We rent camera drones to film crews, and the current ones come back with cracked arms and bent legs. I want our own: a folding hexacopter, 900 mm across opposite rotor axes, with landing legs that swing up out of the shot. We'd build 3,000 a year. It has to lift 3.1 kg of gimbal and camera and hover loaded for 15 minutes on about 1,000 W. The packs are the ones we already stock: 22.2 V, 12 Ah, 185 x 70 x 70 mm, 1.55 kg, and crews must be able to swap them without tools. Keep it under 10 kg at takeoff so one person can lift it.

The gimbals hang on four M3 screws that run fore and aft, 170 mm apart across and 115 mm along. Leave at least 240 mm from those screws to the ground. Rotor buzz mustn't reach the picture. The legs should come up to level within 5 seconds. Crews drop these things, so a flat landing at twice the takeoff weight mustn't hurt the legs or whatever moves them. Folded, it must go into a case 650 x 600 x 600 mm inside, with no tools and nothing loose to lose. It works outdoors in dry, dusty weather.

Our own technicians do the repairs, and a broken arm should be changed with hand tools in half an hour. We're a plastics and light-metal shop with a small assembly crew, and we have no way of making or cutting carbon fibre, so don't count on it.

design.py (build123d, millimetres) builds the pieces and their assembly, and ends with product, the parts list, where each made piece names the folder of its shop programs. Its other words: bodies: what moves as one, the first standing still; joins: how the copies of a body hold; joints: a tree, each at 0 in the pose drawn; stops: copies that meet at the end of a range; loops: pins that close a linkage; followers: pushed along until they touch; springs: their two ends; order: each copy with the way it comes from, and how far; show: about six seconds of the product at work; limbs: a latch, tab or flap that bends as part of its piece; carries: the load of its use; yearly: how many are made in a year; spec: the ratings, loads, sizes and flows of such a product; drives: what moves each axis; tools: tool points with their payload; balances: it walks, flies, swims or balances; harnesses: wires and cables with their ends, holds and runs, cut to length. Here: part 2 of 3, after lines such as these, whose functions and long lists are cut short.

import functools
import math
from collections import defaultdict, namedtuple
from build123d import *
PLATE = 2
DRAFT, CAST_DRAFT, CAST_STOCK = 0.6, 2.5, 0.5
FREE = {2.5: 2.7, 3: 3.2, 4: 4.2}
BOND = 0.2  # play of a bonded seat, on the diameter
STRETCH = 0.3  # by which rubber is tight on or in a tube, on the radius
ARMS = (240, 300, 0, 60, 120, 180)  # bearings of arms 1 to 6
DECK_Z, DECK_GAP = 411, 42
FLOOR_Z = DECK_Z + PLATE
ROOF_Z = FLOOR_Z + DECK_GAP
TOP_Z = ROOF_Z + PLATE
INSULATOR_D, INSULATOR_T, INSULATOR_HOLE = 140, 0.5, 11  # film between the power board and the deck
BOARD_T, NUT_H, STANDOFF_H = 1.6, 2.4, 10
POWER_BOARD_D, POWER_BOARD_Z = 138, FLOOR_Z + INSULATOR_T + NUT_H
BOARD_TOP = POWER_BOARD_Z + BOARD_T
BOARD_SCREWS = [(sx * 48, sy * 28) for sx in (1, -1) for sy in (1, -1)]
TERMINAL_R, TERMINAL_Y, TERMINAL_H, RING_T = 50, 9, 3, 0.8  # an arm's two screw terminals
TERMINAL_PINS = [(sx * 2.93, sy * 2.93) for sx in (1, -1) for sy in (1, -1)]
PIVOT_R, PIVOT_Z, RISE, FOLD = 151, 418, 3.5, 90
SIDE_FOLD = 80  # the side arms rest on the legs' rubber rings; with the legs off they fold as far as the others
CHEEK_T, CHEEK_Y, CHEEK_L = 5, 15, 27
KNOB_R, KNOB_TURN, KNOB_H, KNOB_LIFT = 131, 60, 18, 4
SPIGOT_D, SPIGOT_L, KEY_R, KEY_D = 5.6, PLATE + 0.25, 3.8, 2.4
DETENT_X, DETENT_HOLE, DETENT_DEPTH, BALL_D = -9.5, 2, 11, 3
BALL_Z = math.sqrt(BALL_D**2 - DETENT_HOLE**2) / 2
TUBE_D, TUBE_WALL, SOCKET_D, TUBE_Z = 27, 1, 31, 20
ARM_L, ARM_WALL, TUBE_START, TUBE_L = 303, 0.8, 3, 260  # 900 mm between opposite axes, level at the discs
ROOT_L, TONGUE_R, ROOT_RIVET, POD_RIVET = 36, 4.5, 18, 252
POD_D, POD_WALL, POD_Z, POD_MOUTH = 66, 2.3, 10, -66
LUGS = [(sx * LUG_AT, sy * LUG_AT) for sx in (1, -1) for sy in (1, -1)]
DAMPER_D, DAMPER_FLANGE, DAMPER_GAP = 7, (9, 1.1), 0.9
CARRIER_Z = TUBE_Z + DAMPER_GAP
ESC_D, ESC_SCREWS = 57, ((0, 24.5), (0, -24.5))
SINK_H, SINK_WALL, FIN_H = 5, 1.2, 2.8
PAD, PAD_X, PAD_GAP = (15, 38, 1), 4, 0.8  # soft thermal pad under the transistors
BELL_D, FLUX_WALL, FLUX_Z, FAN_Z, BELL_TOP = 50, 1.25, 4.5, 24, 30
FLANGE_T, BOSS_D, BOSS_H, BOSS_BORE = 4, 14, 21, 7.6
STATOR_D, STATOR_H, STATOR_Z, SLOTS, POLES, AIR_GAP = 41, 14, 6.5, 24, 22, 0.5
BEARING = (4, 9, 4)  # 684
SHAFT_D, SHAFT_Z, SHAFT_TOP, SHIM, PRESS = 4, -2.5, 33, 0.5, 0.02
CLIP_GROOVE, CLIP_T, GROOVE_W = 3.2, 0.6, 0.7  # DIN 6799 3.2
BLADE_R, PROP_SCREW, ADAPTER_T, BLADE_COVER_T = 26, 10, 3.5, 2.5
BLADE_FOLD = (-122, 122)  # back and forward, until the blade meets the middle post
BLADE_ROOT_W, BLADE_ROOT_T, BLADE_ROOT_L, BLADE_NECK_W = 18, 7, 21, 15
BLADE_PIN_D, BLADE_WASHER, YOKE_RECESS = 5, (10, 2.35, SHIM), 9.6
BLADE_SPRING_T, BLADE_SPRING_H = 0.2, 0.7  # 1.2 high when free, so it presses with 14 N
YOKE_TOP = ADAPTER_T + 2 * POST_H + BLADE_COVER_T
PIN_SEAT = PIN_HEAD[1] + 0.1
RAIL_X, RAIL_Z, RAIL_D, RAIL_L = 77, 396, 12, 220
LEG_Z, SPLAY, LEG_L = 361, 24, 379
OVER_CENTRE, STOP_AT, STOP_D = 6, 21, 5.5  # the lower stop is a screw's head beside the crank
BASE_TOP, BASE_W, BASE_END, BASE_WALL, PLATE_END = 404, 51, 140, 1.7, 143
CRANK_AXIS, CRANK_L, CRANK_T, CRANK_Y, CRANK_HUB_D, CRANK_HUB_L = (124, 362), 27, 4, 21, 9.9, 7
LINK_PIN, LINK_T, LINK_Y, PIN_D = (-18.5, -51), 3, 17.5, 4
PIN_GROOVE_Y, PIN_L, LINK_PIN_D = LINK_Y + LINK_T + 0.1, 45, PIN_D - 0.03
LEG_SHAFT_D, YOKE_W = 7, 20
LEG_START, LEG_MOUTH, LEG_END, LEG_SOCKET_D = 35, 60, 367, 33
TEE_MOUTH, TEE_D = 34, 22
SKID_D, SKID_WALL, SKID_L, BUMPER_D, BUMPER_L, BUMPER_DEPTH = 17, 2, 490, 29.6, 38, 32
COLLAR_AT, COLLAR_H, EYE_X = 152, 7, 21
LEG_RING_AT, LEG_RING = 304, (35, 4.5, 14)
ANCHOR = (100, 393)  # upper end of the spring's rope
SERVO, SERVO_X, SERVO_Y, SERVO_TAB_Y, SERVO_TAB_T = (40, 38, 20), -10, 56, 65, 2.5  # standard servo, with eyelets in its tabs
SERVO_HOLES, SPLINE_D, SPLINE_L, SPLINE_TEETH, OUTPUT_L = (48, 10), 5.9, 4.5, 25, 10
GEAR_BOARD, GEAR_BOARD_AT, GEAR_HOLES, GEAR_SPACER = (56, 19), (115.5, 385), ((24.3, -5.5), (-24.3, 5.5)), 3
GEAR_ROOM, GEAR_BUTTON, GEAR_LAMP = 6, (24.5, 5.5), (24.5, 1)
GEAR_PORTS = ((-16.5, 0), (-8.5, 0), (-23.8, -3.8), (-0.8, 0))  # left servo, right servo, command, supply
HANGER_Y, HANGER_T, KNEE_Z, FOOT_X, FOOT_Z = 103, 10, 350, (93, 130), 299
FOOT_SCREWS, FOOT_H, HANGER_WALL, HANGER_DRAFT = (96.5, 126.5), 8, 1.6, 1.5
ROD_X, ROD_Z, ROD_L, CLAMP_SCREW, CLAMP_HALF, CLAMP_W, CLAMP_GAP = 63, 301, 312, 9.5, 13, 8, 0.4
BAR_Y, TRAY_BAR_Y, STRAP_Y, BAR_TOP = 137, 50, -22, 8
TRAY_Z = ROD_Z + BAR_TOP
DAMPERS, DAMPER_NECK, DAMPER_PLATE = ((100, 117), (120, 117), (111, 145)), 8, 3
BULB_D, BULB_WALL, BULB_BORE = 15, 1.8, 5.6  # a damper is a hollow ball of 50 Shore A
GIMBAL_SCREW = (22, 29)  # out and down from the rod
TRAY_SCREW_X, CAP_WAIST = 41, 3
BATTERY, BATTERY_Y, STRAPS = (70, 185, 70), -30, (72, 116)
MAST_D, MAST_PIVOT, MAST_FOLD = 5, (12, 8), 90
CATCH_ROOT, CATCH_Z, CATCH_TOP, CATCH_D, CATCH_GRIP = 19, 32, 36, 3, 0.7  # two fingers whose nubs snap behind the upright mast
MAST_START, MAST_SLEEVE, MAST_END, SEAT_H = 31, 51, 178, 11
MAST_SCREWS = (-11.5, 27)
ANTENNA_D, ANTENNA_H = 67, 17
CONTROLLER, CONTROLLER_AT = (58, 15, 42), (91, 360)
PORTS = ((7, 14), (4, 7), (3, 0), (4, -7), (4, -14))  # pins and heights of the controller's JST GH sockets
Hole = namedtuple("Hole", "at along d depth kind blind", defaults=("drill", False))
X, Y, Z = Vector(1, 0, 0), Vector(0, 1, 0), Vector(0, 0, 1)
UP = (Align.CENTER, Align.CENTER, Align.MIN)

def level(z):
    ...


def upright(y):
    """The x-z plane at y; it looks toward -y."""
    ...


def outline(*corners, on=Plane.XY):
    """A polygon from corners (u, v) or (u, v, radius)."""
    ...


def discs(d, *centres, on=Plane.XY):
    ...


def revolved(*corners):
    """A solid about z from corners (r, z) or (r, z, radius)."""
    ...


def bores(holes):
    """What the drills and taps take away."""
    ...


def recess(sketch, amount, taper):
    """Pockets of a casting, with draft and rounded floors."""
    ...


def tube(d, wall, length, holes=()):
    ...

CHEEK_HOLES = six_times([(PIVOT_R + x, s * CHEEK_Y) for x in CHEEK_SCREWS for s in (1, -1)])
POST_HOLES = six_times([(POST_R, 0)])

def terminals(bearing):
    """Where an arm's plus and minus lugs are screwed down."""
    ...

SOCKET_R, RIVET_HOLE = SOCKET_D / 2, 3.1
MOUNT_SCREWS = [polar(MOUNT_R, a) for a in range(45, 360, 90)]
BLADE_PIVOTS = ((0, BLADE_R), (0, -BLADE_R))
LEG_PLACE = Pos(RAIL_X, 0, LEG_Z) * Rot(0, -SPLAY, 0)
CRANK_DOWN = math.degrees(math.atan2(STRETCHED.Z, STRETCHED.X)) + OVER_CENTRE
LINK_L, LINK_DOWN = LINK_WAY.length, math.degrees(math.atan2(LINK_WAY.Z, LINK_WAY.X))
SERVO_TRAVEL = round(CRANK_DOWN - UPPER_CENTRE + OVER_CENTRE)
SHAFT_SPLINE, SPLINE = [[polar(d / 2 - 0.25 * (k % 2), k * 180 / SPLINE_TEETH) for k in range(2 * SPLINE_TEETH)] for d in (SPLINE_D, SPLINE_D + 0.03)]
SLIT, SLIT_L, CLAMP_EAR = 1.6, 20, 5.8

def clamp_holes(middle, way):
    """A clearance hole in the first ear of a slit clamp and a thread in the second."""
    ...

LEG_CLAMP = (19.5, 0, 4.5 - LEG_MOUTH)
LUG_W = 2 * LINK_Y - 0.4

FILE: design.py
LEG_SOCKET_HOLES = [Hole((0, -YOKE_W / 2, 0), Y, LEG_SHAFT_D, YOKE_W, "ream"), Hole((LINK_PIN[0], -LUG_W / 2, LINK_PIN[1]), Y, PIN_D, LUG_W, "ream"), *clamp_holes(LEG_CLAMP, Y)]


def make_leg_socket(machined=True):
    r, top = LEG_SOCKET_D / 2, 3 - LEG_START
    with BuildPart() as part:
        add(revolved((0, top + 0.6), (r - 0.5, top, 1.5), (r, -LEG_MOUTH), (0, -LEG_MOUTH)))
        extrude(outline((5, 0), (4.5, -19), (12, top - 2), (-12, top - 2), (-5, 0), on=Plane.XZ), amount=YOKE_W / 2 - 1, taper=2, both=True)
        extrude(discs(12, on=Plane.XZ), amount=YOKE_W / 2, taper=2, both=True)
        for s in (1, -1):
            pocket = outline((1.8, -7, 1.2), (1.8, -20), (7, top + 1.5, 1.2), (-8, top + 1.5, 1.2), (-3.2, -7, 1.2), on=upright(s * (YOKE_W / 2 - 1)))
            extrude(pocket, amount=s * (YOKE_W / 2 - 2.5), taper=4, mode=Mode.SUBTRACT)
        extrude(discs(8.6, LINK_PIN, on=Plane.XZ), amount=LUG_W / 2, taper=1.5, both=True)
        ear = outline((14, -LEG_MOUTH + 0.5), (23.5, -LEG_MOUTH + 0.5, 3), (23.5, -LEG_MOUTH + 8.5, 3), (14, -LEG_MOUTH + 8.5), on=Plane.XZ)
        extrude(ear, amount=CLAMP_EAR, taper=CAST_DRAFT, both=True)
        web = outline((-19, LINK_PIN[1] - 2), (-9, LINK_PIN[1] - 2), (-9, LINK_PIN[1] + 2), (-19, LINK_PIN[1] + 2), on=Plane.XZ)
        extrude(web, amount=13, taper=2, both=True)
        extrude(outline((-SLIT / 2, -LEG_MOUTH), (SLIT / 2, -LEG_MOUTH), (SLIT / 2, SLIT_L - LEG_MOUTH), (-SLIT / 2, SLIT_L - LEG_MOUTH), on=Plane.YZ), amount=25, mode=Mode.SUBTRACT if machined else Mode.PRIVATE)
        if machined:
            extrude(discs(TUBE_D, on=level(-LEG_MOUTH)), amount=LEG_MOUTH - LEG_START, mode=Mode.SUBTRACT)
            add(bores(LEG_SOCKET_HOLES), mode=Mode.SUBTRACT)
        else:
            extrude(discs(TUBE_D - 0.6, on=level(-LEG_MOUTH)), amount=LEG_MOUTH - LEG_START - 0.4, taper=2, mode=Mode.SUBTRACT)
            for s in (1, -1):
                extrude(discs(LEG_SHAFT_D - 1, on=upright(s * YOKE_W / 2)), amount=s * YOKE_W / 2, taper=3, mode=Mode.SUBTRACT)
                extrude(discs(3.6, LINK_PIN, on=upright(s * LUG_W / 2)), amount=s * LUG_W / 2, taper=2, mode=Mode.SUBTRACT)
    return part.part


def make_leg_tube():
    return tube(TUBE_D, TUBE_WALL, LEG_END - LEG_START)


def make_skid():
    return tube(SKID_D, SKID_WALL, SKID_L)


COLLAR_CLAMP = (-17.8, 0, 0)
COLLAR_HOLES = [*clamp_holes(COLLAR_CLAMP, Y), Hole((EYE_X, -1.3, 0), Y, 2.5, 2.6)]


def make_spring_collar(drilled=True):
    with BuildPart() as part:
        extrude(discs(SOCKET_D), amount=COLLAR_H / 2, taper=1, both=True)
        extrude(outline((-21, -CLAMP_EAR, 1), (-12, -CLAMP_EAR), (-12, CLAMP_EAR), (-21, CLAMP_EAR, 1)), amount=2.9, both=True)
        extrude(outline((14, -1.3), (EYE_X + 3.5, -1.3, 1), (EYE_X + 3.5, 1.3, 1), (14, 1.3)), amount=2.9, both=True)
        Cylinder(TUBE_D / 2, COLLAR_H, mode=Mode.SUBTRACT)
        chamfer([e for e in part.edges().filter_by(GeomType.CIRCLE) if abs(e.radius - TUBE_D / 2) < 0.01], 0.6)
        with Locations(COLLAR_CLAMP):
            Box(12, SLIT, COLLAR_H, mode=Mode.SUBTRACT)
        if drilled:
            add(bores(COLLAR_HOLES), mode=Mode.SUBTRACT)
    return part.part


def make_leg_ring():
    return tube(*LEG_RING)


TEE_CLAMP = (0, 18, TEE_MOUTH - 3.5)
TEE_HOLES = clamp_holes(TEE_CLAMP, X)


def tee_hollows():
    """The leg's slit socket, the skid's seat, and a sight slot for the end of the leg."""
    floor, seat = LEG_L - LEG_END, (SKID_D + BOND) / 2
    with BuildPart() as socket:
        add(revolved((0, 4), (9, 4), (12, floor), (TUBE_D / 2, floor), (TUBE_D / 2, TEE_MOUTH - 0.5), (TUBE_D / 2 + 0.5, TEE_MOUTH), (0, TEE_MOUTH)))
        extrude(outline((-SLIT / 2, TEE_MOUTH), (SLIT / 2, TEE_MOUTH), (0.6, floor + 5), (-0.6, floor + 5), on=Plane.XZ), amount=-25)
    with BuildPart() as sight:
        with BuildSketch(upright(3 - SOCKET_R)):
            with Locations((0, floor + 7)):
                SlotOverall(8, 2.4, rotation=90)
        extrude(amount=6)
    return [socket.part, Plane.XZ * revolved((0, -24), (seat + 0.24, -24), (seat, 0), (seat + 0.24, 24), (0, 24)), sight.part]


def make_skid_tee(drilled=True):
    floor = LEG_L - LEG_END
    with BuildPart() as part:
        extrude(discs(SOCKET_D, on=level(-TEE_D / 2)), amount=TEE_MOUTH + TEE_D / 2)
        flanks = outline((-SOCKET_R - 1, TEE_MOUTH), (-SOCKET_R - 1, floor + 2), (-7.5, -TEE_D / 2, 10), (7.5, -TEE_D / 2, 10), (SOCKET_R + 1, floor + 2), (SOCKET_R + 1, TEE_MOUTH), on=Plane.XZ)
        extrude(flanks, amount=SOCKET_D, both=True, mode=Mode.INTERSECT)
        ear = outline((13, TEE_MOUTH - 6.6), (21.2, TEE_MOUTH - 6.6, 2), (21.2, TEE_MOUTH - 0.4, 2), (13, TEE_MOUTH - 0.4), on=Plane.YZ)
        extrude(ear, amount=CLAMP_EAR, taper=1, both=True)
        add(tee_hollows(), mode=Mode.SUBTRACT)
        if drilled:
            add(bores(TEE_HOLES), mode=Mode.SUBTRACT)
    return part.part


def make_skid_bumper():
    r, grip = BUMPER_D / 2, SKID_D / 2 - STRETCH
    with BuildPart() as part:
        add(revolved((grip, 0), (11, 0, 0.6), (12.5, 6), (r, 9, 2), (r, 26, 2), (12.5, 29), (12, 35, 1.5), (9.5, BUMPER_L, 1), (0, BUMPER_L), (0, BUMPER_DEPTH), (grip, BUMPER_DEPTH)))
    return part.part


SPRING_EYE = (LEG_PLACE * Pos(EYE_X, 0, -COLLAR_AT)).position
SPRING_WAY = Vector(ANCHOR[0], 0, ANCHOR[1]) - SPRING_EYE


def make_leg_spring():
    """Extension spring with a crimped wire rope, from the collar's eye (z = 0) to the anchor."""
    length, wire, coil_r, eye_r, start, coil_l = SPRING_WAY.length, 0.7, 3.75, 3.4, 8, 62
    with BuildPart() as part:
        with BuildLine():
            path = Helix(coil_l / 22, coil_l, coil_r, center=(0, 0, start))
        sweep(discs(wire, on=Plane(path @ 0, z_dir=path % 0)), path, is_frenet=True)
        with Locations((coil_r / 2, 0, start), (coil_r / 2, 0, start + coil_l)):
            Box(coil_r + 1.2, 1.1, 1.1)
        with Locations(Pos(0, 0, eye_r + 0.55) * Rot(0, 90, 0), Pos(0, 0, length - eye_r - 0.25) * Rot(90, 0, 0)):
            Torus(eye_r, wire / 2)
        extrude(discs(0.6, on=level(2 * eye_r + 0.55)), amount=start - 2 * eye_r - 0.55)
        extrude(discs(0.7, on=level(start + coil_l)), amount=length - 2 * eye_r - 0.25 - start - coil_l)
        extrude(discs(3.4, on=level(start + coil_l + 7)), amount=7)
    return part.part


def make_servo():
    """Standard servo about its output; the case lies behind the x-z plane."""
    with BuildPart() as part:
        with BuildSketch(Plane.XZ):
            with Locations((SERVO_X, 0)):
                RectangleRounded(SERVO[0], SERVO[2], 2)
        extrude(amount=-SERVO[1])
        chamfer(part.edges().group_by(Axis.Y)[-1], 1)
        with BuildSketch(upright(SERVO_TAB_Y - SERVO_Y)):
            with Locations((SERVO_X, 0)):
                RectangleRounded(SERVO_HOLES[0] + 7, SERVO[2] - 1, 1.5)
                with GridLocations(*SERVO_HOLES, 2, 2):
                    Circle(FREE[2.5] / 2, mode=Mode.SUBTRACT)
        extrude(amount=-SERVO_TAB_T)
        extrude(discs(6.1, on=Plane.XZ), amount=-OUTPUT_L, mode=Mode.SUBTRACT)
    return part.part


OUTPUT_THREAD = (-SPLINE_L - 1, 1.5)


def make_servo_output():
    with BuildPart() as part:
        extrude(outline(*SHAFT_SPLINE), amount=OUTPUT_THREAD[0])
        extrude(discs(6), amount=OUTPUT_L)
        extrude(discs(3, on=level(OUTPUT_THREAD[0])), amount=OUTPUT_THREAD[1] - OUTPUT_THREAD[0], mode=Mode.SUBTRACT)
    return part.part


def make_gear_board():
    with BuildPart() as part:
        Box(*GEAR_BOARD, BOARD_T, align=UP)
        extrude(discs(FREE[2.5], *GEAR_HOLES), amount=BOARD_T, mode=Mode.SUBTRACT)
    return part.part


def make_gear_cover():
    """Drawn from the board's top face."""
    room, wall = GEAR_ROOM, 1.3
    with BuildPart() as part:
        with BuildSketch(level(-BOARD_T)):
            RectangleRounded(GEAR_BOARD[0] + 0.8 + 2 * wall, GEAR_BOARD[1] + 0.8 + 2 * wall, 2)
        extrude(amount=BOARD_T + room + wall, taper=1)
        fillet(part.edges().group_by(Axis.Z)[-1], 1)
        with BuildSketch(level(-BOARD_T)):
            RectangleRounded(GEAR_BOARD[0] + 0.8, GEAR_BOARD[1] + 0.8, 0.7)
        extrude(amount=BOARD_T + room, taper=1, mode=Mode.SUBTRACT)
        extrude(discs(4.8, *GEAR_HOLES, on=level(room)), amount=-room, taper=1)
        extrude(discs(1.7, *GEAR_HOLES), amount=room + wall, mode=Mode.SUBTRACT)
        with BuildSketch(level(room)):
            with Locations(GEAR_PORTS[1]):
                RectangleRounded(24.4, 11.6, 0.6)
            with Locations((GEAR_PORTS[2][0] + 0.7, GEAR_PORTS[2][1])):
                RectangleRounded(8, 8.4, 0.6)
            add(discs(3, GEAR_BUTTON, GEAR_LAMP))
        extrude(amount=wall, mode=Mode.SUBTRACT)
    return part.part


# ---------------------------------------------------------------- rails and gimbal frame
def make_rail():
    return tube(RAIL_D, TUBE_WALL, RAIL_L)


def make_gimbal_rod():
    return tube(RAIL_D, TUBE_WALL, ROD_L)


def make_tube_cap():
    plug = RAIL_D / 2 - TUBE_WALL + STRETCH
    with BuildPart() as part:
        add(revolved((2.8, -8), (plug - 0.6, -8), (plug, -7), (plug, 0), (7, 0), (7.4, CAP_WAIST), (6.5, 9.5, 5), (0, 10.5), (0, 6), (2.5, 6)))
    return part.part


HANGER_CLAMP = (RAIL_X - 10.5, HANGER_T / 2, RAIL_Z)


def hanger_holes(hand):
    holes = [Hole((RAIL_X, 0, RAIL_Z), Y, RAIL_D, HANGER_T, "ream"), *clamp_holes(HANGER_CLAMP, Z), *[Hole((x, HANGER_T / 2, FOOT_Z), Z, 2.5, FOOT_H, "tap") for x in FOOT_SCREWS]]
    return [h._replace(at=(hand * Vector(h.at).X, Vector(h.at).Y, Vector(h.at).Z)) for h in holes]


def hanger(hand, machined):
    """Rail clamp, post with an equipment plate, strut and foot; its flat face lies at y = 0."""
    left, right, foot_top, wall = RAIL_X - 6, RAIL_X + 6, FOOT_Z + FOOT_H, HANGER_WALL
    strut = [(left + 1, KNEE_Z - 3), (104, foot_top - 1), (119, foot_top - 1), (right - 1, KNEE_Z + 4)]
    foot = [(FOOT_X[0], FOOT_Z - CAST_STOCK), (FOOT_X[1], FOOT_Z - CAST_STOCK), (FOOT_X[1], foot_top, 2), (FOOT_X[0], foot_top, 2)]
    inner, outer = FOOT_SCREWS[0] + 2.3, FOOT_SCREWS[1] - 2.3
    pockets = (((left + wall, KNEE_Z + 7.5), (right - wall, KNEE_Z + 7.5), (right - wall, RAIL_Z - 8.5), (left + wall, RAIL_Z - 8.5)),
               ((78.5, 341.3), (105.2, foot_top), (116.2, foot_top), (85.5, 346.8)),
               ((inner, FOOT_Z + wall), (outer, FOOT_Z + wall), (outer, foot_top - wall), (inner, foot_top - wall)))
    back = upright(HANGER_T)
    with BuildPart() as part:
        extrude(outline((left + 1, KNEE_Z), (118, KNEE_Z, 3), (118, 388, 3), (left + 1, 388), on=Plane.XZ), amount=-wall)
        for shape in (discs(18, (RAIL_X, RAIL_Z)), discs(15, (RAIL_X, KNEE_Z)), outline(*strut), outline(*foot),
                      outline((left, KNEE_Z), (right, KNEE_Z), (right, RAIL_Z), (left, RAIL_Z))):
            extrude(Plane.XZ * shape, amount=-HANGER_T, taper=HANGER_DRAFT)
        ear = outline((RAIL_X - 13.5, RAIL_Z - CLAMP_EAR, 1), (RAIL_X, RAIL_Z - CLAMP_EAR), (RAIL_X, RAIL_Z + CLAMP_EAR), (RAIL_X - 13.5, RAIL_Z + CLAMP_EAR, 1), on=Plane.XZ)
        extrude(ear, amount=2 - HANGER_T, taper=HANGER_DRAFT)
        for pocket in (discs(15 - 2 * wall, (RAIL_X, KNEE_Z)), *[outline(*[(*corner, 1.2) for corner in corners]) for corners in pockets]):
            add(recess(back * pocket, HANGER_T - wall, 2 * HANGER_DRAFT), mode=Mode.SUBTRACT)
        extrude(discs(RAIL_D - 0.5, (RAIL_X, RAIL_Z), on=back), amount=HANGER_T, taper=2 * HANGER_DRAFT, mode=Mode.SUBTRACT)
        if machined:
            with Locations(HANGER_CLAMP):
                Box(12, HANGER_T, SLIT, mode=Mode.SUBTRACT)
            split(bisect_by=level(FOOT_Z))
        if hand < 0:
            mirror(about=Plane.YZ, mode=Mode.REPLACE)
        if machined:
            add(bores(hanger_holes(hand)), mode=Mode.SUBTRACT)
    return part.part


def make_left_hanger():
    return hanger(1, machined=True)


def make_right_hanger():
    return hanger(-1, machined=True)


def damper_plate(corners, screws):
    with BuildPart() as part:
        with BuildSketch():
            add(outline(*corners))
            add(discs(DAMPER_NECK, *DAMPERS), mode=Mode.SUBTRACT)
            add(discs(FREE[2.5], *screws), mode=Mode.SUBTRACT)
        extrude(amount=DAMPER_PLATE)
    return part.part


def make_lower_damper_plate():
    return damper_plate([(95, 60, 6), (131, 60, 6), (131, 122, 20), (119, 153, 6), (104, 153, 5), (102, 134, 6), (91, 124, 6)],
                        [(x, HANGER_Y - HANGER_T / 2) for x in FOOT_SCREWS])


def make_upper_damper_plate():
    return damper_plate([(92, 108, 6), (129, 108, 6), (129, 124, 10), (119, 153, 6), (104, 153, 5), (101, 138, 6), (79, 138, 4), (76, 141, 2), (49, 141, 3), (49, 128, 3), (76, 122, 10)],
                        [(ROD_X + s * CLAMP_SCREW, BAR_Y) for s in (1, -1)])


BULB_HALF = (TRAY_Z - FOOT_Z) / 2
BULB_END = BULB_HALF + DAMPER_PLATE + 1.2


def bulb(d, half, lip):
    """A ball between two flats, half above and below its middle; lip: its radius at the flats."""
    with BuildPart() as part:
        with BuildSketch(Plane.XZ):
            with BuildLine():
                ThreePointArc((lip, -half), (d / 2, 0), (lip, half))
                Polyline((lip, half), (0, half), (0, -half), (lip, -half))
            make_face()
        revolve(axis=Axis.Z)
    return part.part


def damper_hollow():
    with BuildPart() as part:
        add(bulb(BULB_D - 2 * BULB_WALL, BULB_HALF - BULB_WALL, DAMPER_NECK / 2 + 0.9))
        Cylinder(BULB_BORE / 2, 2 * BULB_END)
    return part.part


def make_gimbal_damper():
    neck, seat = DAMPER_NECK / 2, BULB_HALF + DAMPER_PLATE
    end = [(neck, seat), (5.8, seat), (5.6, BULB_END), (0, BULB_END)]
    with BuildPart() as part:
        add(revolved(*[(r, -z) for r, z in end[::-1]], *end))
        add(bulb(BULB_D, BULB_HALF, neck + 1.4))
        add(damper_hollow(), mode=Mode.SUBTRACT)
    return part.part


def clamp_half(high, top=CLAMP_HALF):
    """Section of half a rod clamp: an arch over the rod between two ears."""
    with BuildSketch() as sketch:
        Circle(RAIL_D / 2 + 2)
        add(outline((-CLAMP_HALF, 0), (CLAMP_HALF, 0), (top, high, 0.8), (-top, high, 0.8)))
        add(outline((-20, CLAMP_GAP), (20, CLAMP_GAP), (20, BAR_TOP - 0.1), (-20, BAR_TOP - 0.1)), mode=Mode.INTERSECT)
        Circle(RAIL_D / 2, mode=Mode.SUBTRACT)
    return Plane.XZ * sketch.sketch


STRAP_EAR, STRAP_TOP, SADDLE_EAR = 4.5, 12, 6  # the strap's ears lift the screw heads clear of its arch, and lean in beside the leg's link
STRAP_HOLES = [Hole((s * CLAMP_SCREW, 0, STRAP_EAR), -Z, FREE[2.5], STRAP_EAR) for s in (1, -1)]
SADDLE_HOLES = [Hole((s * CLAMP_SCREW, 0, CLAMP_GAP), Z, 2.5, SADDLE_EAR, "tap") for s in (1, -1)]
BRACKET_HOLES = [h._replace(depth=8) for h in SADDLE_HOLES]
BAR_HOLES = ([Hole((s * ROD_X + t * CLAMP_SCREW, 0, BAR_TOP), -Z, FREE[2.5], BAR_TOP) for s in (1, -1) for t in (1, -1)]
             + [Hole((s * TRAY_SCREW_X, 0, BAR_TOP), -Z, 2.5, BAR_TOP, "tap") for s in (1, -1)])


def make_rod_strap(drilled=True):
    with BuildPart() as part:
        extrude(clamp_half(STRAP_EAR, STRAP_TOP), amount=CLAMP_W / 2 - 1, both=True)
        if drilled:
            add(bores(STRAP_HOLES), mode=Mode.SUBTRACT)
    return part.part


def make_rod_saddle(drilled=True):
    with BuildPart() as part:
        extrude(clamp_half(SADDLE_EAR), amount=CLAMP_W / 2 - 1, both=True)
        if drilled:
            add(bores(SADDLE_HOLES), mode=Mode.SUBTRACT)
    return part.part


def make_gimbal_bracket(drilled=True):
    """A saddle with a slanting leg for the gimbal; drawn with the leg up."""
    with BuildPart() as part:
        extrude(clamp_half(SADDLE_EAR), amount=CLAMP_W / 2 - 1, both=True)
        extrude(outline((-5.5, 6.5), (5, 6.5), (7, 5), (CLAMP_HALF, 3), (42, 36, 2), (12, 36, 1), on=Plane.XZ), amount=2.5, both=True)
        extrude(outline((7, 7.5, 0.8), (12, 7.5, 0.8), (12, 11.5, 0.8), (7, 11.5, 0.8), on=Plane.XZ), amount=3, both=True, mode=Mode.SUBTRACT)
        for s in (1, -1):
            extrude(outline((1, 13.5, 0.8), (19.5, 13.5, 0.8), (37.3, 34, 0.8), (13.2, 34, 0.8), on=upright(s * 2.5)), amount=s * 1.4, mode=Mode.SUBTRACT)
        extrude(discs(FREE[3], GIMBAL_SCREW, on=Plane.XZ), amount=3, both=True, mode=Mode.SUBTRACT)
        if drilled:
            add(bores(BRACKET_HOLES), mode=Mode.SUBTRACT)
    return part.part


def make_cross_bar(drilled=True):
    with BuildPart() as part:
        with BuildSketch(level(BAR_TOP)):
            RectangleRounded(2 * (ROD_X + CLAMP_HALF), CLAMP_W, 1.5)
        extrude(amount=CLAMP_GAP - BAR_TOP, taper=2)
        with BuildSketch(level(CLAMP_GAP), mode=Mode.PRIVATE) as pockets:
            with GridLocations(25, 0, 3, 1):
                RectangleRounded(23.5, 4.6, 1.2)
        add(recess(pockets.sketch, 6, 4), mode=Mode.SUBTRACT)
        extrude(discs(RAIL_D, (ROD_X, 0), (-ROD_X, 0), on=Plane.XZ), amount=CLAMP_W, both=True, mode=Mode.SUBTRACT)
        if drilled:
            add(bores(BAR_HOLES), mode=Mode.SUBTRACT)
    return part.part


TRAY_SCREWS = [(s * TRAY_SCREW_X, y) for s in (1, -1) for y in (TRAY_BAR_Y, BAR_Y)]


def make_battery_tray():
    half = [(32, BATTERY_Y + 4, 6), (32, 30, 6), (46, 42, 4), (46, BAR_Y + 8, 4)]
    with BuildPart() as part:
        with BuildSketch():
            add(outline(*half, *[(-x, y, r) for x, y, r in half[::-1]]))
            with Locations(*[(s * (BATTERY[0] / 2 + 10), y) for s in (1, -1) for y in STRAPS]):
                RectangleRounded(20, 25, 2, mode=Mode.SUBTRACT)
            with Locations((0, 10), (0, 94)):
                RectangleRounded(36, 50, 8, mode=Mode.SUBTRACT)
            add(discs(FREE[2.5], *TRAY_SCREWS), mode=Mode.SUBTRACT)
        extrude(amount=PLATE)
    return part.part


def make_battery_strap():
    wide, high = BATTERY[0], BATTERY[2] + PLATE
    with BuildPart() as part:
        with BuildSketch(Plane.XZ):
            RectangleRounded(wide + 2.4, high + 2.4, 1.2)
            Rectangle(wide, high, mode=Mode.SUBTRACT)
        extrude(amount=10, both=True)
    return part.part


# ---------------------------------------------------------------- mast, from the top deck
MAST_SOCKET_D, MAST_FOOT_W = 8, 14
MAST_FOOT_HOLES = [Hole((MAST_FOOT_W / 2, *MAST_PIVOT), -X, FREE[3], MAST_FOOT_W)]


def mast_slot():
    """The mast stands against the front wall of this slot and lies down in the cradle behind it."""
    half = MAST_SOCKET_D / 2 + 0.45
    with BuildPart() as part:
        extrude(outline((-half, -half - 0.2), (half, -half - 0.2), (half, 22), (-half, 22)), amount=CATCH_TOP, taper=0.5)
    return part.part


def make_mast_foot(drilled=True):
    r, cradle = MAST_SOCKET_D / 2, sum(MAST_PIVOT)
    reach = r + CATCH_D / 2
    nubs = [(s * (reach - CATCH_GRIP), math.sqrt(reach**2 - (reach - CATCH_GRIP) ** 2)) for s in (1, -1)]
    with BuildPart() as part:
        extrude(outline((-7, -16, 4), (7, -16, 4), (7, 32, 4), (-7, 32, 4)), amount=CATCH_TOP + 1, taper=DRAFT)
        side = outline((-17, 0), (-17, 9), (-10, 10), (-7.6, 13, 2), (-7, CATCH_TOP, 1), (6, CATCH_TOP, 1.5), (6.5, 21, 4), (15, 14, 4), (23.5, 12, 1.5),
                       (24, cradle - 0.5, 1), (33, cradle - 0.5), (33, 0), on=Plane.YZ)
        extrude(side, amount=MAST_FOOT_W, both=True, mode=Mode.INTERSECT)
        add(mast_slot(), mode=Mode.SUBTRACT)
        extrude(discs(MAST_SOCKET_D + 0.4, (0, cradle + 0.2), on=upright(33)), amount=11, mode=Mode.SUBTRACT)
        slit = outline((-r - 0.8, CATCH_ROOT), (-r + 0.6, CATCH_ROOT), (-r + 0.9, CATCH_TOP), (-r - 1.1, CATCH_TOP), on=Plane.YZ)  # frees the fingers
        extrude(slit, amount=MAST_FOOT_W, both=True, mode=Mode.SUBTRACT)
        extrude(outline((-1, -r - 1.5), (1, -r - 1.5), (1, -r), (-1, -r), on=level(CATCH_ROOT)), amount=CATCH_TOP - CATCH_ROOT)
        extrude(discs(CATCH_D, *nubs, on=level(CATCH_Z)), amount=CATCH_TOP - CATCH_Z)
        extrude(discs(1.7, *[(0, y) for y in MAST_SCREWS]), amount=8, mode=Mode.SUBTRACT)
        for y, deep in zip(MAST_SCREWS, (7, 13.5)):
            with BuildSketch():
                with Locations((3.7, y + 0.3), (-3.7, y + 0.3)):
                    SlotOverall(5.4, 2.2, rotation=90)
            extrude(amount=deep, taper=1, mode=Mode.SUBTRACT)
        with BuildSketch():
            with Locations((0, -7.8)):
                SlotOverall(9.6, 2.4)
        extrude(amount=7, taper=1, mode=Mode.SUBTRACT)
        if drilled:
            add(bores(MAST_FOOT_HOLES), mode=Mode.SUBTRACT)
    return part.part


def mast_passage():
    """The way of the antenna lead below the mast"""
    return revolved((0, -20), (2.2, -20), (1.7, MAST_START), (0, MAST_START))


def make_mast_socket():
    r, seat, low = MAST_SOCKET_D / 2, (MAST_D + BOND) / 2, 11
    with BuildPart() as part:
        extrude(discs(MAST_SOCKET_D, on=level(low)), amount=MAST_SLEEVE - low)
        extrude(outline((2.4, low + 0.3), (9, 5), (14, 11), (7, 17.8), (2.4, 17.8), on=Plane.YZ), amount=2, both=True)
        extrude(discs(10, MAST_PIVOT, on=Plane.YZ), amount=r + 0.35, taper=1, both=True)
        extrude(discs(FREE[3], MAST_PIVOT, on=Plane.YZ), amount=r + 1, both=True, mode=Mode.SUBTRACT)
        add(mast_passage(), mode=Mode.SUBTRACT)
        add(revolved((0, MAST_START), (seat, MAST_START), (seat + 0.18, MAST_SLEEVE), (0, MAST_SLEEVE)), mode=Mode.SUBTRACT)
    return part.part


MAST_WALL = 0.75


def make_mast():
    return tube(MAST_D, MAST_WALL, MAST_END - MAST_START)


def make_antenna_seat():
    seat = (MAST_D + BOND) / 2
    with BuildPart() as part:
        add(revolved((seat + 0.1, 2 - SEAT_H), (3.7, 2 - SEAT_H), (3.9, 0, 1), (12, 0), (12.1, 2), (1.8, 2), (1.8, 0), (seat, 0)))
    return part.part


# ---------------------------------------------------------------- bought parts
def make_antenna():
    r = ANTENNA_D / 2
    with BuildPart() as part:
        add(revolved((0, 0), (r, 0, 6), (r, ANTENNA_H - 2, 8), (r / 2, ANTENNA_H - 0.4, 60), (0, ANTENNA_H)))
    return part.part


def case(size, edge):
    with BuildPart() as part:
        Box(*size)
        if edge:
            chamfer(part.edges(), edge)
    return part.part


def make_flight_controller():
    with BuildPart() as part:
        add(case(CONTROLLER, 2))
        for pins, z in PORTS:
            with Locations((-CONTROLLER[0] / 2, 0, z)):
                Box(6.4, 1.25 * pins + 1.5, 4.4, mode=Mode.SUBTRACT)
        with Locations((15, 0, -CONTROLLER[2] / 2)):  # micro USB
            Box(7.5, 2.5, 10, mode=Mode.SUBTRACT)
    return part.part


def make_screw(kind):
    standard, size = kind.split()
    d, length = (float(v) for v in size.lstrip("M").split("x"))
    r = d / 2
    with BuildPart() as part:
        if standard == "TAPPING":
            add(revolved((0, -length), (0.1 * d, -length), (r, 0.8 * d - length), (r, 0), (0.95 * d, 0), (0.95 * d, 0.48 * d), (0.63 * d, 0.83 * d), (0, 0.83 * d)))
            with BuildSketch(level(0.83 * d)):
                Rectangle(d, 0.2 * d)
                Rectangle(0.2 * d, d)
            extrude(amount=-0.45 * d, mode=Mode.SUBTRACT)
        else:
            head, high, key = (STOP_D, d, 2.5) if standard == "ISO4762" else {2.5: (4.7, 1.4, 1.5), 3: (5.7, 1.65, 2), 4: (7.6, 2.2, 2.5)}[d]
            crown = [(head / 2, high)] if standard == "ISO4762" else [(head / 2, 0.15 * high), (0.41 * head, 0.6 * high), (0.22 * head, high)]
            add(revolved((0, -length), (0.76 * r, -length), (r, 0.12 * d - length), (r, 0), (head / 2, 0), *crown, (0, high)))
            with BuildSketch(level(high)):
                RegularPolygon(key / 2, 6, major_radius=False)
            extrude(amount=-0.6 * high, mode=Mode.SUBTRACT)
    return part.part


def make_hexagon(high, collar=0):
    """M3 nut or standoff."""
    with BuildPart() as part:
        with BuildSketch():
            RegularPolygon(2.75, 6, major_radius=False)
        extrude(amount=high)
        if collar:
            extrude(discs(5.2, on=level(high)), amount=collar, taper=14)
        extrude(discs(3), amount=high + collar, mode=Mode.SUBTRACT)
    return part.part

def make_terminal():
    with BuildPart() as part:
        Box(7, 7, TERMINAL_H, align=UP)
        extrude(discs(1.1, *TERMINAL_PINS), amount=-2.5)
        Cylinder(1.5, TERMINAL_H, align=UP, mode=Mode.SUBTRACT)
    return part.part


def make_clip():
    with BuildPart() as part:
        with BuildSketch():
            Circle(3.5)
            Circle(CLIP_GROOVE / 2, mode=Mode.SUBTRACT)
            add(outline((0, -1.3), (4, -1.6), (4, 1.6), (0, 1.3)), mode=Mode.SUBTRACT)
        extrude(amount=CLIP_T)
    return part.part


def make_blade_spring():
    """A washer bent to an arc, as it sits."""
    (d, wall, _), rise = BLADE_WASHER, BLADE_SPRING_H - BLADE_SPRING_T
    with BuildPart() as part:
        with BuildSketch(Plane.XZ):
            with BuildLine():
                for z in (0, BLADE_SPRING_T):
                    ThreePointArc((-d / 2, z), (0, z + rise), (d / 2, z))
                for x in (-d / 2, d / 2):
                    Line((x, 0), (x, BLADE_SPRING_T))
            make_face()
        extrude(amount=d, both=True)
        add(tube(d - 0.1, wall, 1), mode=Mode.INTERSECT)
    return part.part


def make_rivet():
    grip = 3.3
    with BuildPart() as part:
        add(revolved((0, 1.8), (1.5, 1.4), (2.6, 0), (1.5, 0), (1.5, -grip), (2.6, -grip), (1.5, -grip - 1.4), (0, -grip - 1.8)))
    return part.part


def make_ball():
    with BuildPart() as part:
        Sphere(BALL_D / 2)
    return part.part


# ---------------------------------------------------------------- list of pieces
WHITE, LIGHT, MID, STEEL, DARK, YELLOW, RED = "#d6d6d6", "#c3c3c3", "#a6a6a6", "#adb2b4", "#707070", "#d3cf78", "#d0000e"
ANODISED = "dark grey anodised aluminium"
LAMINATE, NYLON, CAST, WROUGHT = "phenolic laminate", "PA6-GF30", "aluminium A380", "aluminium 6061-T6"


def made(folder, material, colour, **more):
    finish = colour + (" paint" if "alum" in material or "steel" in material else " plastic") if colour.startswith("#") else colour
    return {"folder": folder, "material": material, "finish": finish, **more}


def bought(name, material, finish, grams, **more):
    return {"bought": name, "material": material, "finish": finish, "grams": grams, **more}


MOTOR = "frameless brushless motor 4114, 24 slots, 22 poles, 400 rpm/V, 22.2 V 500 W"
RETRACT_SERVO = "standard servo 40 x 20 x 38, metal gears 300:1, potentiometer, 6 V 2.4 N m"
SCREWS = {f"Screw {size}": f"ISO7380 {size}" for size in ("M2.5x6", "M2.5x8", "M2.5x10", "M2.5x12", "M2.5x16", "M2.5x22", "M3x5", "M3x6", "M3x8", "M3x10", "M3x20", "M4x35")}
SCREWS["Stop screw"] = "ISO4762 M3x8"
SCREWS |= {f"Tapping screw {size}": f"TAPPING {size}" for size in ("2.2x9.5", "2.2x13", "2.9x9.5")}
PIECES = {
    "Lower deck": made("lower_deck", LAMINATE, YELLOW),
    "Top ring": made("top_ring", LAMINATE, WHITE),
    "Top deck": made("top_deck", LAMINATE, WHITE),
    "Plain cheek": made("plain_cheek", CAST, STEEL),
    "Tapped cheek": made("tapped_cheek", CAST, STEEL),
    "Deck post": made("deck_post", WROUGHT, "aluminium"),
    "Lock knob": made("lock_knob", NYLON, MID),
    "Detent spring": made("detent_spring", "stainless steel 304", "stainless steel"),
    "Hub cover": made("hub_cover", "PC-ABS V0", DARK),
    "Power board": made("power_board", "FR4", "black plastic"),
    "Board insulator": made("board_insulator", "PC V0", "black plastic"),
    "Arm tube": made("arm_tube", LAMINATE, LIGHT),
    "Dark arm tube": made("arm_tube", LAMINATE, DARK),
    "Arm root": made("arm_root", NYLON, LIGHT),
    "Red arm root": made("arm_root", NYLON, RED),
    "Dark arm root": made("arm_root", NYLON, DARK),
    "Motor pod": made("motor_pod", NYLON, LIGHT),
    "Red motor pod": made("motor_pod", NYLON, RED),
    "Dark motor pod": made("motor_pod", NYLON, DARK),
    "Heat sink": made("heat_sink", CAST, "aluminium"),
    "Speed controller": made("speed_controller", "FR4", "black plastic"),
    "Motor damper": made("motor_damper", "silicone", DARK),
    "Damper sleeve": made("damper_sleeve", "aluminium 6061-T4", "aluminium"),
    "Motor carrier": made("motor_carrier", LAMINATE, WHITE),
    "Motor base": made("motor_base", CAST, LIGHT),
    "Flux ring": made("flux_ring", "mild steel S235", LIGHT),
    "Fan cap": made("fan_cap", CAST, LIGHT),
    "Motor shaft": made("motor_shaft", "stainless steel 420", "stainless steel"),
    "Blade adapter": made("blade_adapter", CAST, LIGHT),
    "Blade cover": made("blade_cover", CAST, STEEL),
    "Blade pin": made("blade_pin", "stainless steel 304", "stainless steel"),
    "Blade ccw": made("blade_ccw", NYLON, LIGHT),
    "Dark blade ccw": made("blade_ccw", NYLON, DARK),
    "Blade cw": made("blade_cw", NYLON, LIGHT),
    "Dark blade cw": made("blade_cw", NYLON, DARK),
    "Retract base": made("retract_base", WROUGHT, ANODISED),
    "Retract spacer": made("retract_spacer", NYLON, RED),
    "Front plate": made("front_plate", LAMINATE, DARK),
    "Servo plate": made("servo_plate", LAMINATE, DARK),
    "Servo bracket": made("servo_bracket", WROUGHT, ANODISED),
    "Idle crank": made("idle_crank", WROUGHT, ANODISED),
    "Servo crank": made("servo_crank", WROUGHT, ANODISED),
    "Link": made("link", LAMINATE, DARK),
    "Crank pin": made("crank_pin", "stainless steel 303", "stainless steel"),
    "Link pin": made("link_pin", "stainless steel 303", "stainless steel"),
    "Leg shaft": made("leg_shaft", "stainless steel 303", "stainless steel"),
    "Leg sleeve": made("leg_sleeve", "acetal (POM)", DARK),
    "Leg socket": made("leg_socket", CAST, STEEL),
    "Leg tube": made("leg_tube", LAMINATE, WHITE),
    "Skid": made("skid", LAMINATE, WHITE),
    "Spring collar": made("spring_collar", NYLON, DARK),
    "Leg ring": made("leg_ring", "rubber EPDM", DARK),
    "Skid tee": made("skid_tee", NYLON, DARK),
    "Skid bumper": made("skid_bumper", "silicone", DARK),
    "Gear board": made("gear_board", "FR4", "black plastic"),
    "Gear cover": made("gear_cover", "PC-ABS V0", DARK),
    "Rail": made("rail", LAMINATE, WHITE),
    "Gimbal rod": made("gimbal_rod", LAMINATE, WHITE),
    "Tube cap": made("tube_cap", "silicone", WHITE),
    "Left hanger": made("left_hanger", CAST, STEEL),
    "Right hanger": made("right_hanger", CAST, STEEL),
    "Lower damper plate": made("lower_damper_plate", LAMINATE, WHITE),
    "Upper damper plate": made("upper_damper_plate", LAMINATE, WHITE),
    "Gimbal damper": made("gimbal_damper", "silicone", WHITE),
    "Rod strap": made("rod_strap", CAST, DARK),
    "Rod saddle": made("rod_saddle", CAST, DARK),
    "Gimbal bracket": made("gimbal_bracket", CAST, WHITE),
    "Cross bar": made("cross_bar", CAST, DARK),
    "Battery tray": made("battery_tray", LAMINATE, WHITE),
    "Mast foot": made("mast_foot", NYLON, DARK),
    "Mast socket": made("mast_socket", NYLON, STEEL),
    "Mast": made("mast", LAMINATE, DARK),
    "Antenna seat": made("antenna_seat", NYLON, MID),
    "Stator": bought(MOTOR, "electrical steel M270-35A", "copper", 72),
    "Magnet ring": bought(MOTOR, "NdFeB", "nickel", 28),  # 22 single magnets, drawn as one ring
    "Bearing outer": {"bought": "BEARING 684"},
    "Bearing inner": {"bought": "BEARING 684"},
    "Shim": bought("shim washer 4 x 5.5 x 0.5", "brass", "brass", 0.05),
    "Thermal pad": bought("thermal pad 38 x 15 x 1, self-adhesive, 3 W/mK", "silicone", "grey rubber", 1.3),
    "Servo": bought(RETRACT_SERVO, "aluminium", STEEL + " paint", 64),
    "Servo output": bought(RETRACT_SERVO, "steel", "steel", 3, threads=[{"male": False, "d": 3, "pitch": 0.5, "from": [0, 0, OUTPUT_THREAD[0]], "to": [0, 0, OUTPUT_THREAD[1]]}]),
    "Leg spring": bought("extension spring 0.7 x 8.2, 22 coils, with crimped wire rope, free length 126", "stainless spring steel 301", "stainless steel", 2.5),
    # The aircraft has no main fuse: the pack's own protection is its only cut-out
    "Battery": bought("LiPo battery pack 6S 22.2 V 12 Ah 15C with protection and thermistor", "lithium polymer", RED + " plastic", 1550),
    "Battery strap": bought("hook-and-loop band 20 x 350, webbing", "fabric", "dark grey fabric", 5, flexible=True),
    "Flight controller": bought("flight controller with 2.4 GHz receiver, 7.4 V 3 W", "aluminium", "#c6cbc9 paint", 78),
    "Power unit": bought("power management unit, 22.2 V to 7.4 V, 5 W", "aluminium", "#c8cacc paint", 25),
    "Inertial unit": bought("inertial sensor unit with barometer, CAN", "aluminium", "#c8cacc paint", 65),
    "Antenna": bought("satellite receiver with compass, CAN", "ABS", WHITE + " plastic", 45),
    "Standoff": bought("hexagon standoff M3 x 10, female", "brass", "brass", 1.6, threads=[{"male": False, "d": 3, "pitch": 0.5, "from": [0, 0, 0], "to": [0, 0, STANDOFF_H]}]),
    "Terminal": bought("solder-in screw terminal M3, 7 x 7, 50 A", "brass", "brass", 1.1, threads=[{"male": False, "d": 3, "pitch": 0.5, "from": [0, 0, 0], "to": [0, 0, TERMINAL_H]}]),
    "Board spacer": bought("round spacer 5 x 2.7 x 3", "PA6", "black plastic", 0.05),
    "Detent ball": {"bought": "BALL 3"},
    "Clip": {"bought": "DIN6799 3.2"},
    "Rivet": {"bought": "RIVET 3x3.3"},
    "Nut": {"bought": "ISO4032 M3"},
    "Lock nut": {"bought": "ISO10511 M3"},
    "Washer": {"bought": "ISO7089 M3"},
    "Blade washer": bought("nylon shim washer 5.3 x 10 x 0.5", "PA6", "white plastic", 0.03),
    "Blade spring": bought("curved spring washer 5.2 x 9.9 x 0.2, free height 1.2, 28 N/mm", "stainless spring steel 301", "stainless steel", 0.09),
    **{name: {"bought": standard, "finish": "zinc steel"} for name, standard in SCREWS.items()},
}

# ---------------------------------------------------------------- places, joints and order of assembly
PLACES, BODIES = defaultdict(list), defaultdict(list, frame=[])
JOINS, JOINTS, STOPS, LOOPS, SPRINGS, FOLLOWERS, LIMBS, DRIVES = [], [], [], [], [], [], [], []
HERE = Location()


def point(frame, *at):
    return [round(v, 3) for v in (frame * Pos(*at)).position]


def heading(frame, way):
    return [round(v, 5) for v in (frame * Pos(way)).position - frame.position]


def aimed(at, way):
    return Plane(at, z_dir=way).location


def fit(piece, place, body="frame"):
    """Places one more copy of a piece and gives its name."""
    PLACES[piece].append(place)
    BODIES[body].append(f"{piece}-{len(PLACES[piece])}")
    return BODIES[body][-1]


def put(copies, frame, way, travel):
    return {"put": copies if isinstance(copies, list) else [copies], "from": heading(frame, way), "travel": travel}


def group(name, steps, frame, way, travel):
    return [{"group": name, "steps": steps}, put("@" + name, frame, way, travel)]


def fasten(piece, frame, spots, way, body="frame", travel=25):
    """Places screws or the like with their heads toward way, and gives their step."""
    return put([fit(piece, frame * aimed(spot, way), body) for spot in spots], frame, way, travel)


def join(kind, first, *others):
    JOINS.extend([first, other, kind] for other in others)


def hinge(name, on, moves, frame, axis, **more):
    JOINTS.append({"name": name, "type": "hinge", "on": on, "moves": moves, "at": point(frame, 0, 0, 0), "axis": heading(frame, axis), **more})


def arm_frame(n):
    return Rot(0, 0, ARMS[n - 1]) * Pos(PIVOT_R, 0, PIVOT_Z) * Rot(0, -RISE, 0)


def motor_frame(n):
    return arm_frame(n) * Pos(ARM_L, 0, CARRIER_Z + PLATE)


def tinted(tint, piece):
    return f"{tint} {piece}".strip().capitalize()


def fit_motor(n):
    at, arm, rotor = motor_frame(n), f"arm {n}", f"rotor {n}"
    base, stator = fit("Motor base", at, arm), fit("Stator", at * Pos(0, 0, STATOR_Z), arm)
    cap, shaft = fit("Fan cap", at, rotor), fit("Motor shaft", at, rotor)
    ring, magnets = fit("Flux ring", at * Pos(0, 0, FLUX_Z), rotor), fit("Magnet ring", at * Pos(0, 0, STATOR_Z), rotor)
    steps = [{"put": [base]}]
    for z, way in ((0, -Z), (BOSS_H - BEARING[2], Z)):
        outer, inner = fit("Bearing outer", at * Pos(0, 0, z), arm), fit("Bearing inner", at * Pos(0, 0, z), rotor)
        join("press", outer, base)
        join("press", inner, shaft)  # a push fit with 0.01 of play, located by its balls, the shims and the clip
        steps.append(put([outer, inner], at, way, 10))
    join("glue", stator, base)
    join("glue", ring, cap, magnets)
    join("press", shaft, cap)
    hinge(rotor, arm, rotor, at, Z if n % 2 else -Z)
    DRIVES.append({"joint": rotor, "by": [stator, magnets], "rated": 0.5, "peak": 0.9, "speed": 8880 * 6, "brake": False})
    bell = [{"put": [cap]}, put(shaft, at, -Z, 40), put(ring, at, -Z, 40), put(magnets, at, -Z, 40), fasten("Shim", at, [(0, 0, BOSS_H + SHIM)], -Z, rotor, 30)]
    return [*steps, put(stator, at, Z, 25), *group(f"bell {n}", bell, at, Z, 35), fasten("Shim", at, [(0, 0, 0)], -Z, rotor),
            put(fit("Clip", at * Pos(0, 0, -SHIM - GROOVE_W + 0.05), rotor), at, -X, 32),
            put(fit("Motor carrier", at * Pos(0, 0, -PLATE), arm), at, -Z, 10),
            fasten("Screw M3x6", at, [(x, y, -PLATE) for x, y in MOUNT_SCREWS], -Z, arm)]


def fit_propeller(n):
    """Built on the bench from two blades that are matched by weight."""
    at, rotor = motor_frame(n) * Pos(0, 0, BELL_TOP), f"rotor {n}"
    root_top = ADAPTER_T + SHIM + BLADE_ROOT_T

    def on_pivots(piece, z, way=Z):
        return fasten(piece, at, [(x, y, z) for x, y in BLADE_PIVOTS], way, rotor)

    steps = [{"put": [fit("Blade adapter", at, rotor)]}, on_pivots("Blade pin", PIN_SEAT, -Z), on_pivots("Blade washer", ADAPTER_T)]
    uppers = on_pivots("Blade washer", root_top)
    for letter, angle, washer in zip("ab", (90, -90), uppers["put"]):
        place, body = at * Rot(0, 0, angle) * Pos(BLADE_R, 0, ADAPTER_T + SHIM), f"blade {n}{letter}"
        blade = fit(tinted("Dark" if n > 2 else "", "blade ccw" if n % 2 else "blade cw"), place, body)
        hinge(f"blade fold {n}{letter}", rotor, body, place, Z if n % 2 else -Z, range=list(BLADE_FOLD), holds_by=[washer, blade])
        steps.append(put(blade, at, Z, 20))
    steps += [uppers, on_pivots("Blade spring", root_top + SHIM), put(fit("Blade cover", at * Pos(0, 0, YOKE_TOP) * Rot(180, 0, 0), rotor), at, Z, 15),
              on_pivots("Washer", YOKE_TOP - SHIM), on_pivots("Screw M3x6", YOKE_TOP)]
    return [*group(f"propeller {n}", steps, at, Z, 15), fasten("Screw M3x20", at, [(s * PROP_SCREW, 0, YOKE_TOP) for s in (1, -1)], Z, rotor)]


ARM_TINTS = ("", "Red", "", "Dark", "", "Dark")
ROOTS, PODS = {}, {}


def fit_arm(n):
    at, body, tint = arm_frame(n), f"arm {n}", ARM_TINTS[n - 1]
    end, bearing = at * Pos(ARM_L, 0, 0), ARMS[n - 1]
    boom = fit(tinted(tint.replace("Red", ""), "arm tube"), at * Pos(TUBE_START, 0, TUBE_Z) * Rot(0, 90, 0), body)
    ROOTS[n], PODS[n] = fit(tinted(tint, "arm root"), at, body), fit(tinted(tint, "motor pod"), end, body)
    join("glue", boom, ROOTS[n], PODS[n])
    sink, pad = fit("Heat sink", end * Pos(0, 0, POD_Z), body), fit("Thermal pad", end * Pos(PAD_X, 0, POD_Z - PAD_GAP + PAD[2] / 2), body)
    join("glue", pad, sink)
    dampers = fasten("Motor damper", end, [(x, y, (POD_Z + TUBE_Z) / 2) for x, y in LUGS], Z, body)
    for damper in dampers["put"]:
        join("snap", damper, PODS[n])
    steps = [{"put": [boom]}, put(ROOTS[n], at, -X, 45), put(PODS[n], at, X, 35),
             *[fasten("Rivet", at, [(ROOT_RIVET, s * SOCKET_R, TUBE_Z)], Y * s, body) for s in (1, -1)],
             fasten("Rivet", at, [(POD_RIVET, 0, TUBE_Z + SOCKET_R)], Z, body),
             dampers, fasten("Damper sleeve", end, [(x, y, POD_Z - DAMPER_GAP) for x, y in LUGS], -Z, body),
             *group(f"motor {n}", fit_motor(n), at, Z, 30), fasten("Screw M3x8", end, [(x, y, CARRIER_Z + PLATE) for x, y in LUGS], Z, body),
             put(fit("Speed controller", end * Pos(0, 0, POD_Z), body), at, -Z, 25),
             *group(f"cooler {n}", [{"put": [sink]}, put(pad, at, Z, 10)], at, -Z, 20),
             fasten("Tapping screw 2.2x13", end, [(x, y, POD_Z - SINK_H) for x, y in ESC_SCREWS], -Z, body), *fit_propeller(n)]
    fold, rest = (FOLD, [ROOTS[n], "Lower deck-1"]) if bearing % 180 else (SIDE_FOLD, [sink, f"Leg ring-{1 + bearing // 180}"])
    hinge(f"arm fold {n}", "frame", body, at, Y, range=[0, fold], after={f"lock {n}": KNOB_TURN}, holds_by=[f"Lock knob-{n}", ROOTS[n]])
    STOPS.append({"joint": f"arm fold {n}", "at": 0, "between": [ROOTS[n], f"Plain cheek-{n}"]})
    STOPS.append({"joint": f"arm fold {n}", "at": fold, "between": rest})
    return [*group(body, steps, at, X, 40), fasten("Screw M4x35", at, [(0, -CHEEK_Y - CHEEK_T / 2, 0)], -Y, travel=40),
            fasten("Screw M3x5", HERE, [(x, y, BOARD_TOP + TERMINAL_H + RING_T) for x, y in terminals(bearing)], Z)]


def cheeks(*bearings):
    return [f"{piece}-{ARMS.index(bearing) + 1}" for bearing in bearings for piece in ("Plain cheek", "Tapped cheek")]


def fit_lower_deck():
    """The side arms' cheeks follow with the retracts, whose screws they share."""
    for piece, s in (("Plain cheek", -1), ("Tapped cheek", 1)):
        for bearing in ARMS:
            fit(piece, Rot(0, 0, bearing) * Pos(PIVOT_R, s * CHEEK_Y, PIVOT_Z))
    own_screws = [(x, y) for x, y in CHEEK_HOLES if abs(y) > BASE_W / 2]
    return [{"put": [fit("Lower deck", Pos(0, 0, DECK_Z))]}, put(cheeks(*[bearing for bearing in ARMS if bearing % 180]), HERE, Z, 50),
            fasten("Deck post", HERE, [(x, y, FLOOR_Z) for x, y in POST_HOLES], Z, travel=50),
            fasten("Screw M2.5x6", HERE, [(x, y, DECK_Z) for x, y in own_screws + POST_HOLES], -Z),
            put(fit("Board insulator", Pos(0, 0, FLOOR_Z)), HERE, Z, 50),
            fasten("Screw M3x10", HERE, [(x, y, DECK_Z) for x, y in BOARD_SCREWS], -Z),
            fasten("Nut", HERE, [(x, y, FLOOR_Z + INSULATOR_T) for x, y in BOARD_SCREWS], Z)]


def fit_power_board():
    board = fit("Power board", Pos(0, 0, POWER_BOARD_Z))
    studs = put([fit("Terminal", Pos(x, y, BOARD_TOP) * Rot(0, 0, bearing)) for bearing in ARMS for x, y in terminals(bearing)], HERE, Z, 10)
    join("solder", board, *studs["put"])
    return [*group("power board", [{"put": [board]}, studs], HERE, Z, 50), fasten("Standoff", HERE, [(x, y, BOARD_TOP) for x, y in BOARD_SCREWS], Z)]


def fit_top_ring():
    steps = [{"put": [fit("Top ring", Pos(0, 0, ROOF_Z))]}]
    for n, bearing in enumerate(ARMS, 1):
        at, body = Rot(0, 0, bearing) * Pos(KNOB_R, 0, TOP_Z), f"knob {n}"
        knob, ball = fit("Lock knob", at, body), fit("Detent ball", at * Pos(DETENT_X, 0, BALL_Z), f"ball {n}")
        spring = fit("Detent spring", at * Pos(DETENT_X, 0, BALL_Z + BALL_D / 2), body)
        hinge(f"lock {n}", "frame", body, at, Z, range=[0, KNOB_TURN], holds_by=[ball, "Top ring-1"])
        STOPS.extend({"joint": f"lock {n}", "at": angle, "between": [knob, "Top ring-1"]} for angle in (0, KNOB_TURN))
        JOINTS.append({"name": f"detent {n}", "type": "slide", "on": body, "moves": f"ball {n}", "at": point(at, DETENT_X, 0, BALL_Z), "axis": [0, 0, 1], "range": [0, 0.6]})
        FOLLOWERS.append({"joint": f"detent {n}", "between": [ball, "Top ring-1"], "toward": -1})
        SPRINGS.append({"copy": spring, "from": [f"ball {n}", point(at, DETENT_X, 0, BALL_Z + BALL_D / 2)], "to": [body, point(at, DETENT_X, 0, DETENT_DEPTH)]})
        steps += [*group(body, [{"put": [knob]}, put(spring, at, -Z, 20), put(ball, at, -Z, 10)], at, Z, 10),
                  fasten("Washer", at, [(0, 0, -SPIGOT_L)], -Z, body), fasten("Tapping screw 2.9x9.5", at, [(0, 0, -SPIGOT_L - SHIM)], -Z, body)]
    return [*group("top ring", steps, HERE, Z, 70), fasten("Screw M2.5x6", HERE, [(x, y, TOP_Z) for x, y in CHEEK_HOLES], Z)]


def fit_top_deck():
    at = Pos(0, 0, TOP_Z)
    foot, socket, mast = fit("Mast foot", at), fit("Mast socket", at, "mast"), fit("Mast", at * Pos(0, 0, MAST_START), "mast")
    seat, antenna = fit("Antenna seat", at * Pos(0, 0, MAST_END), "mast"), fit("Antenna", at * Pos(0, 0, MAST_END + 2), "mast")
    join("glue", mast, socket, seat)
    join("glue", antenna, seat)
    hinge("mast fold", "frame", "mast", at * Pos(0, *MAST_PIVOT), -X, range=[0, MAST_FOLD], holds_by=[foot, socket])
    STOPS.extend({"joint": "mast fold", "at": angle, "between": [socket, foot]} for angle in (0, MAST_FOLD))
    for name, s in (("left catch", 1), ("right catch", -1)):
        inner, outer = sorted((s * 3, s * MAST_FOOT_W))
        LIMBS.append({"name": name, "of": foot, "box": [[inner, -4, CATCH_ROOT], [outer, 10, CATCH_TOP + 1]], "at": point(at, s * 5.5, 0, CATCH_ROOT), "axis": [0, s, 0], "range": [0, 3.8]})
        FOLLOWERS.append({"joint": name, "between": [name, socket], "toward": -1})
    steps = [{"put": [fit("Top deck", Pos(0, 0, ROOF_Z))]}, put(foot, at, Z, 10), fasten("Tapping screw 2.2x9.5", at, [(0, y, -PLATE) for y in MAST_SCREWS], -Z),
             put(socket, at, Z, 45), fasten("Screw M3x20", at, [(MAST_FOOT_W / 2, *MAST_PIVOT)], X), fasten("Lock nut", at, [(-MAST_FOOT_W / 2, *MAST_PIVOT)], -X),
             put(mast, at, Z, 30), put(seat, at, Z, 20), put(antenna, at, Z, 10)]
    return [*group("top deck", steps, HERE, Z, 70), fasten("Screw M2.5x6", HERE, [(x, y, TOP_Z) for x, y in POST_HOLES], Z)]


def gear_frame(n):
    """Gear 1 is on the aircraft's left (+x); gear 2 is the same turned half round, with its servo also aft."""
    return Rot(0, 0, 180 * (n - 1))


GEAR_BOARD_PLACE = Plane((GEAR_BOARD_AT[0], BASE_W / 2 + PLATE + GEAR_SPACER, GEAR_BOARD_AT[1]), x_dir=-X, z_dir=Y).location


def fit_linkage(n, aft):
    at, leg, crank = gear_frame(n), f"leg {n}", f"crank {n}"
    pin_at = at * LEG_PLACE * Pos(LINK_PIN[0], 0, LINK_PIN[1])
    throw = at * Pos(CRANK_AXIS[0], 0, CRANK_AXIS[1]) * Rot(0, -CRANK_DOWN, 0)
    socket, pin = fit("Leg socket", at * LEG_PLACE, leg), fit("Link pin", pin_at * Rot(90, 0, 0), leg)
    crank_pin = fit("Crank pin", throw * aimed((CRANK_L, 0, 0), Y), crank)
    hinge(f"leg lift {n}", "frame", leg, at * LEG_PLACE, -Y)
    hinge(f"retract {n}", "frame", crank, throw * Pos(0, aft * (BASE_W + PLATE) / 2, 0), Y, range=[0, SERVO_TRAVEL])
    steps, cranks = [{"put": [socket]}, put(pin, at, Y, 50)], {}
    for s, letter in ((1, "a"), (-1, "b")):
        body = f"link {n}{letter}"
        link = fit("Link", throw * Pos(CRANK_L, s * LINK_Y, 0) * Rot(0, CRANK_DOWN - LINK_DOWN, 0) * Rot(-90 * s, 0, 0), body)
        clip = fit("Clip", pin_at * Pos(0, s * (PIN_GROOVE_Y + 0.05), 0) * Rot(-90 * s, 0, 0), leg)
        cranks[s] = fit("Servo crank" if s == aft else "Idle crank", throw * Pos(0, s * CRANK_Y, 0) * Rot(-90 * s, 0, 0), crank)
        hinge(f"knee {n}{letter}", crank, body, throw * Pos(CRANK_L, s * (LINK_Y + LINK_T / 2), 0), Y)
        LOOPS.append({"between": [body, leg], "at": point(pin_at, 0, s * (LINK_Y + LINK_T / 2), 0), "axis": [0, 1, 0]})
        steps += [put(link, at, Y * s, 12), put(clip, pin_at, -X, 12)]
        if s > 0:
            steps.append(put(crank_pin, at, -Y, 15))
    output = fit("Servo output", throw * Pos(0, aft * SERVO_Y, 0) * Rot(-90 * aft, 0, 0), crank)
    join("press", crank_pin, *cranks.values())
    DRIVES.append({"joint": f"retract {n}", "by": [f"Servo-{n}", output], "rated": 0.8, "peak": 2.4, "speed": 400, "brake": False})
    STOPS.append({"joint": f"retract {n}", "at": 0, "between": [cranks[aft], f"Stop screw-{n}"]})
    STOPS.append({"joint": f"retract {n}", "at": SERVO_TRAVEL, "between": [cranks[aft], f"Retract base-{n}"]})
    return [*steps, *[put(copy, at, Y * s, 12) for s, copy in cranks.items()]]
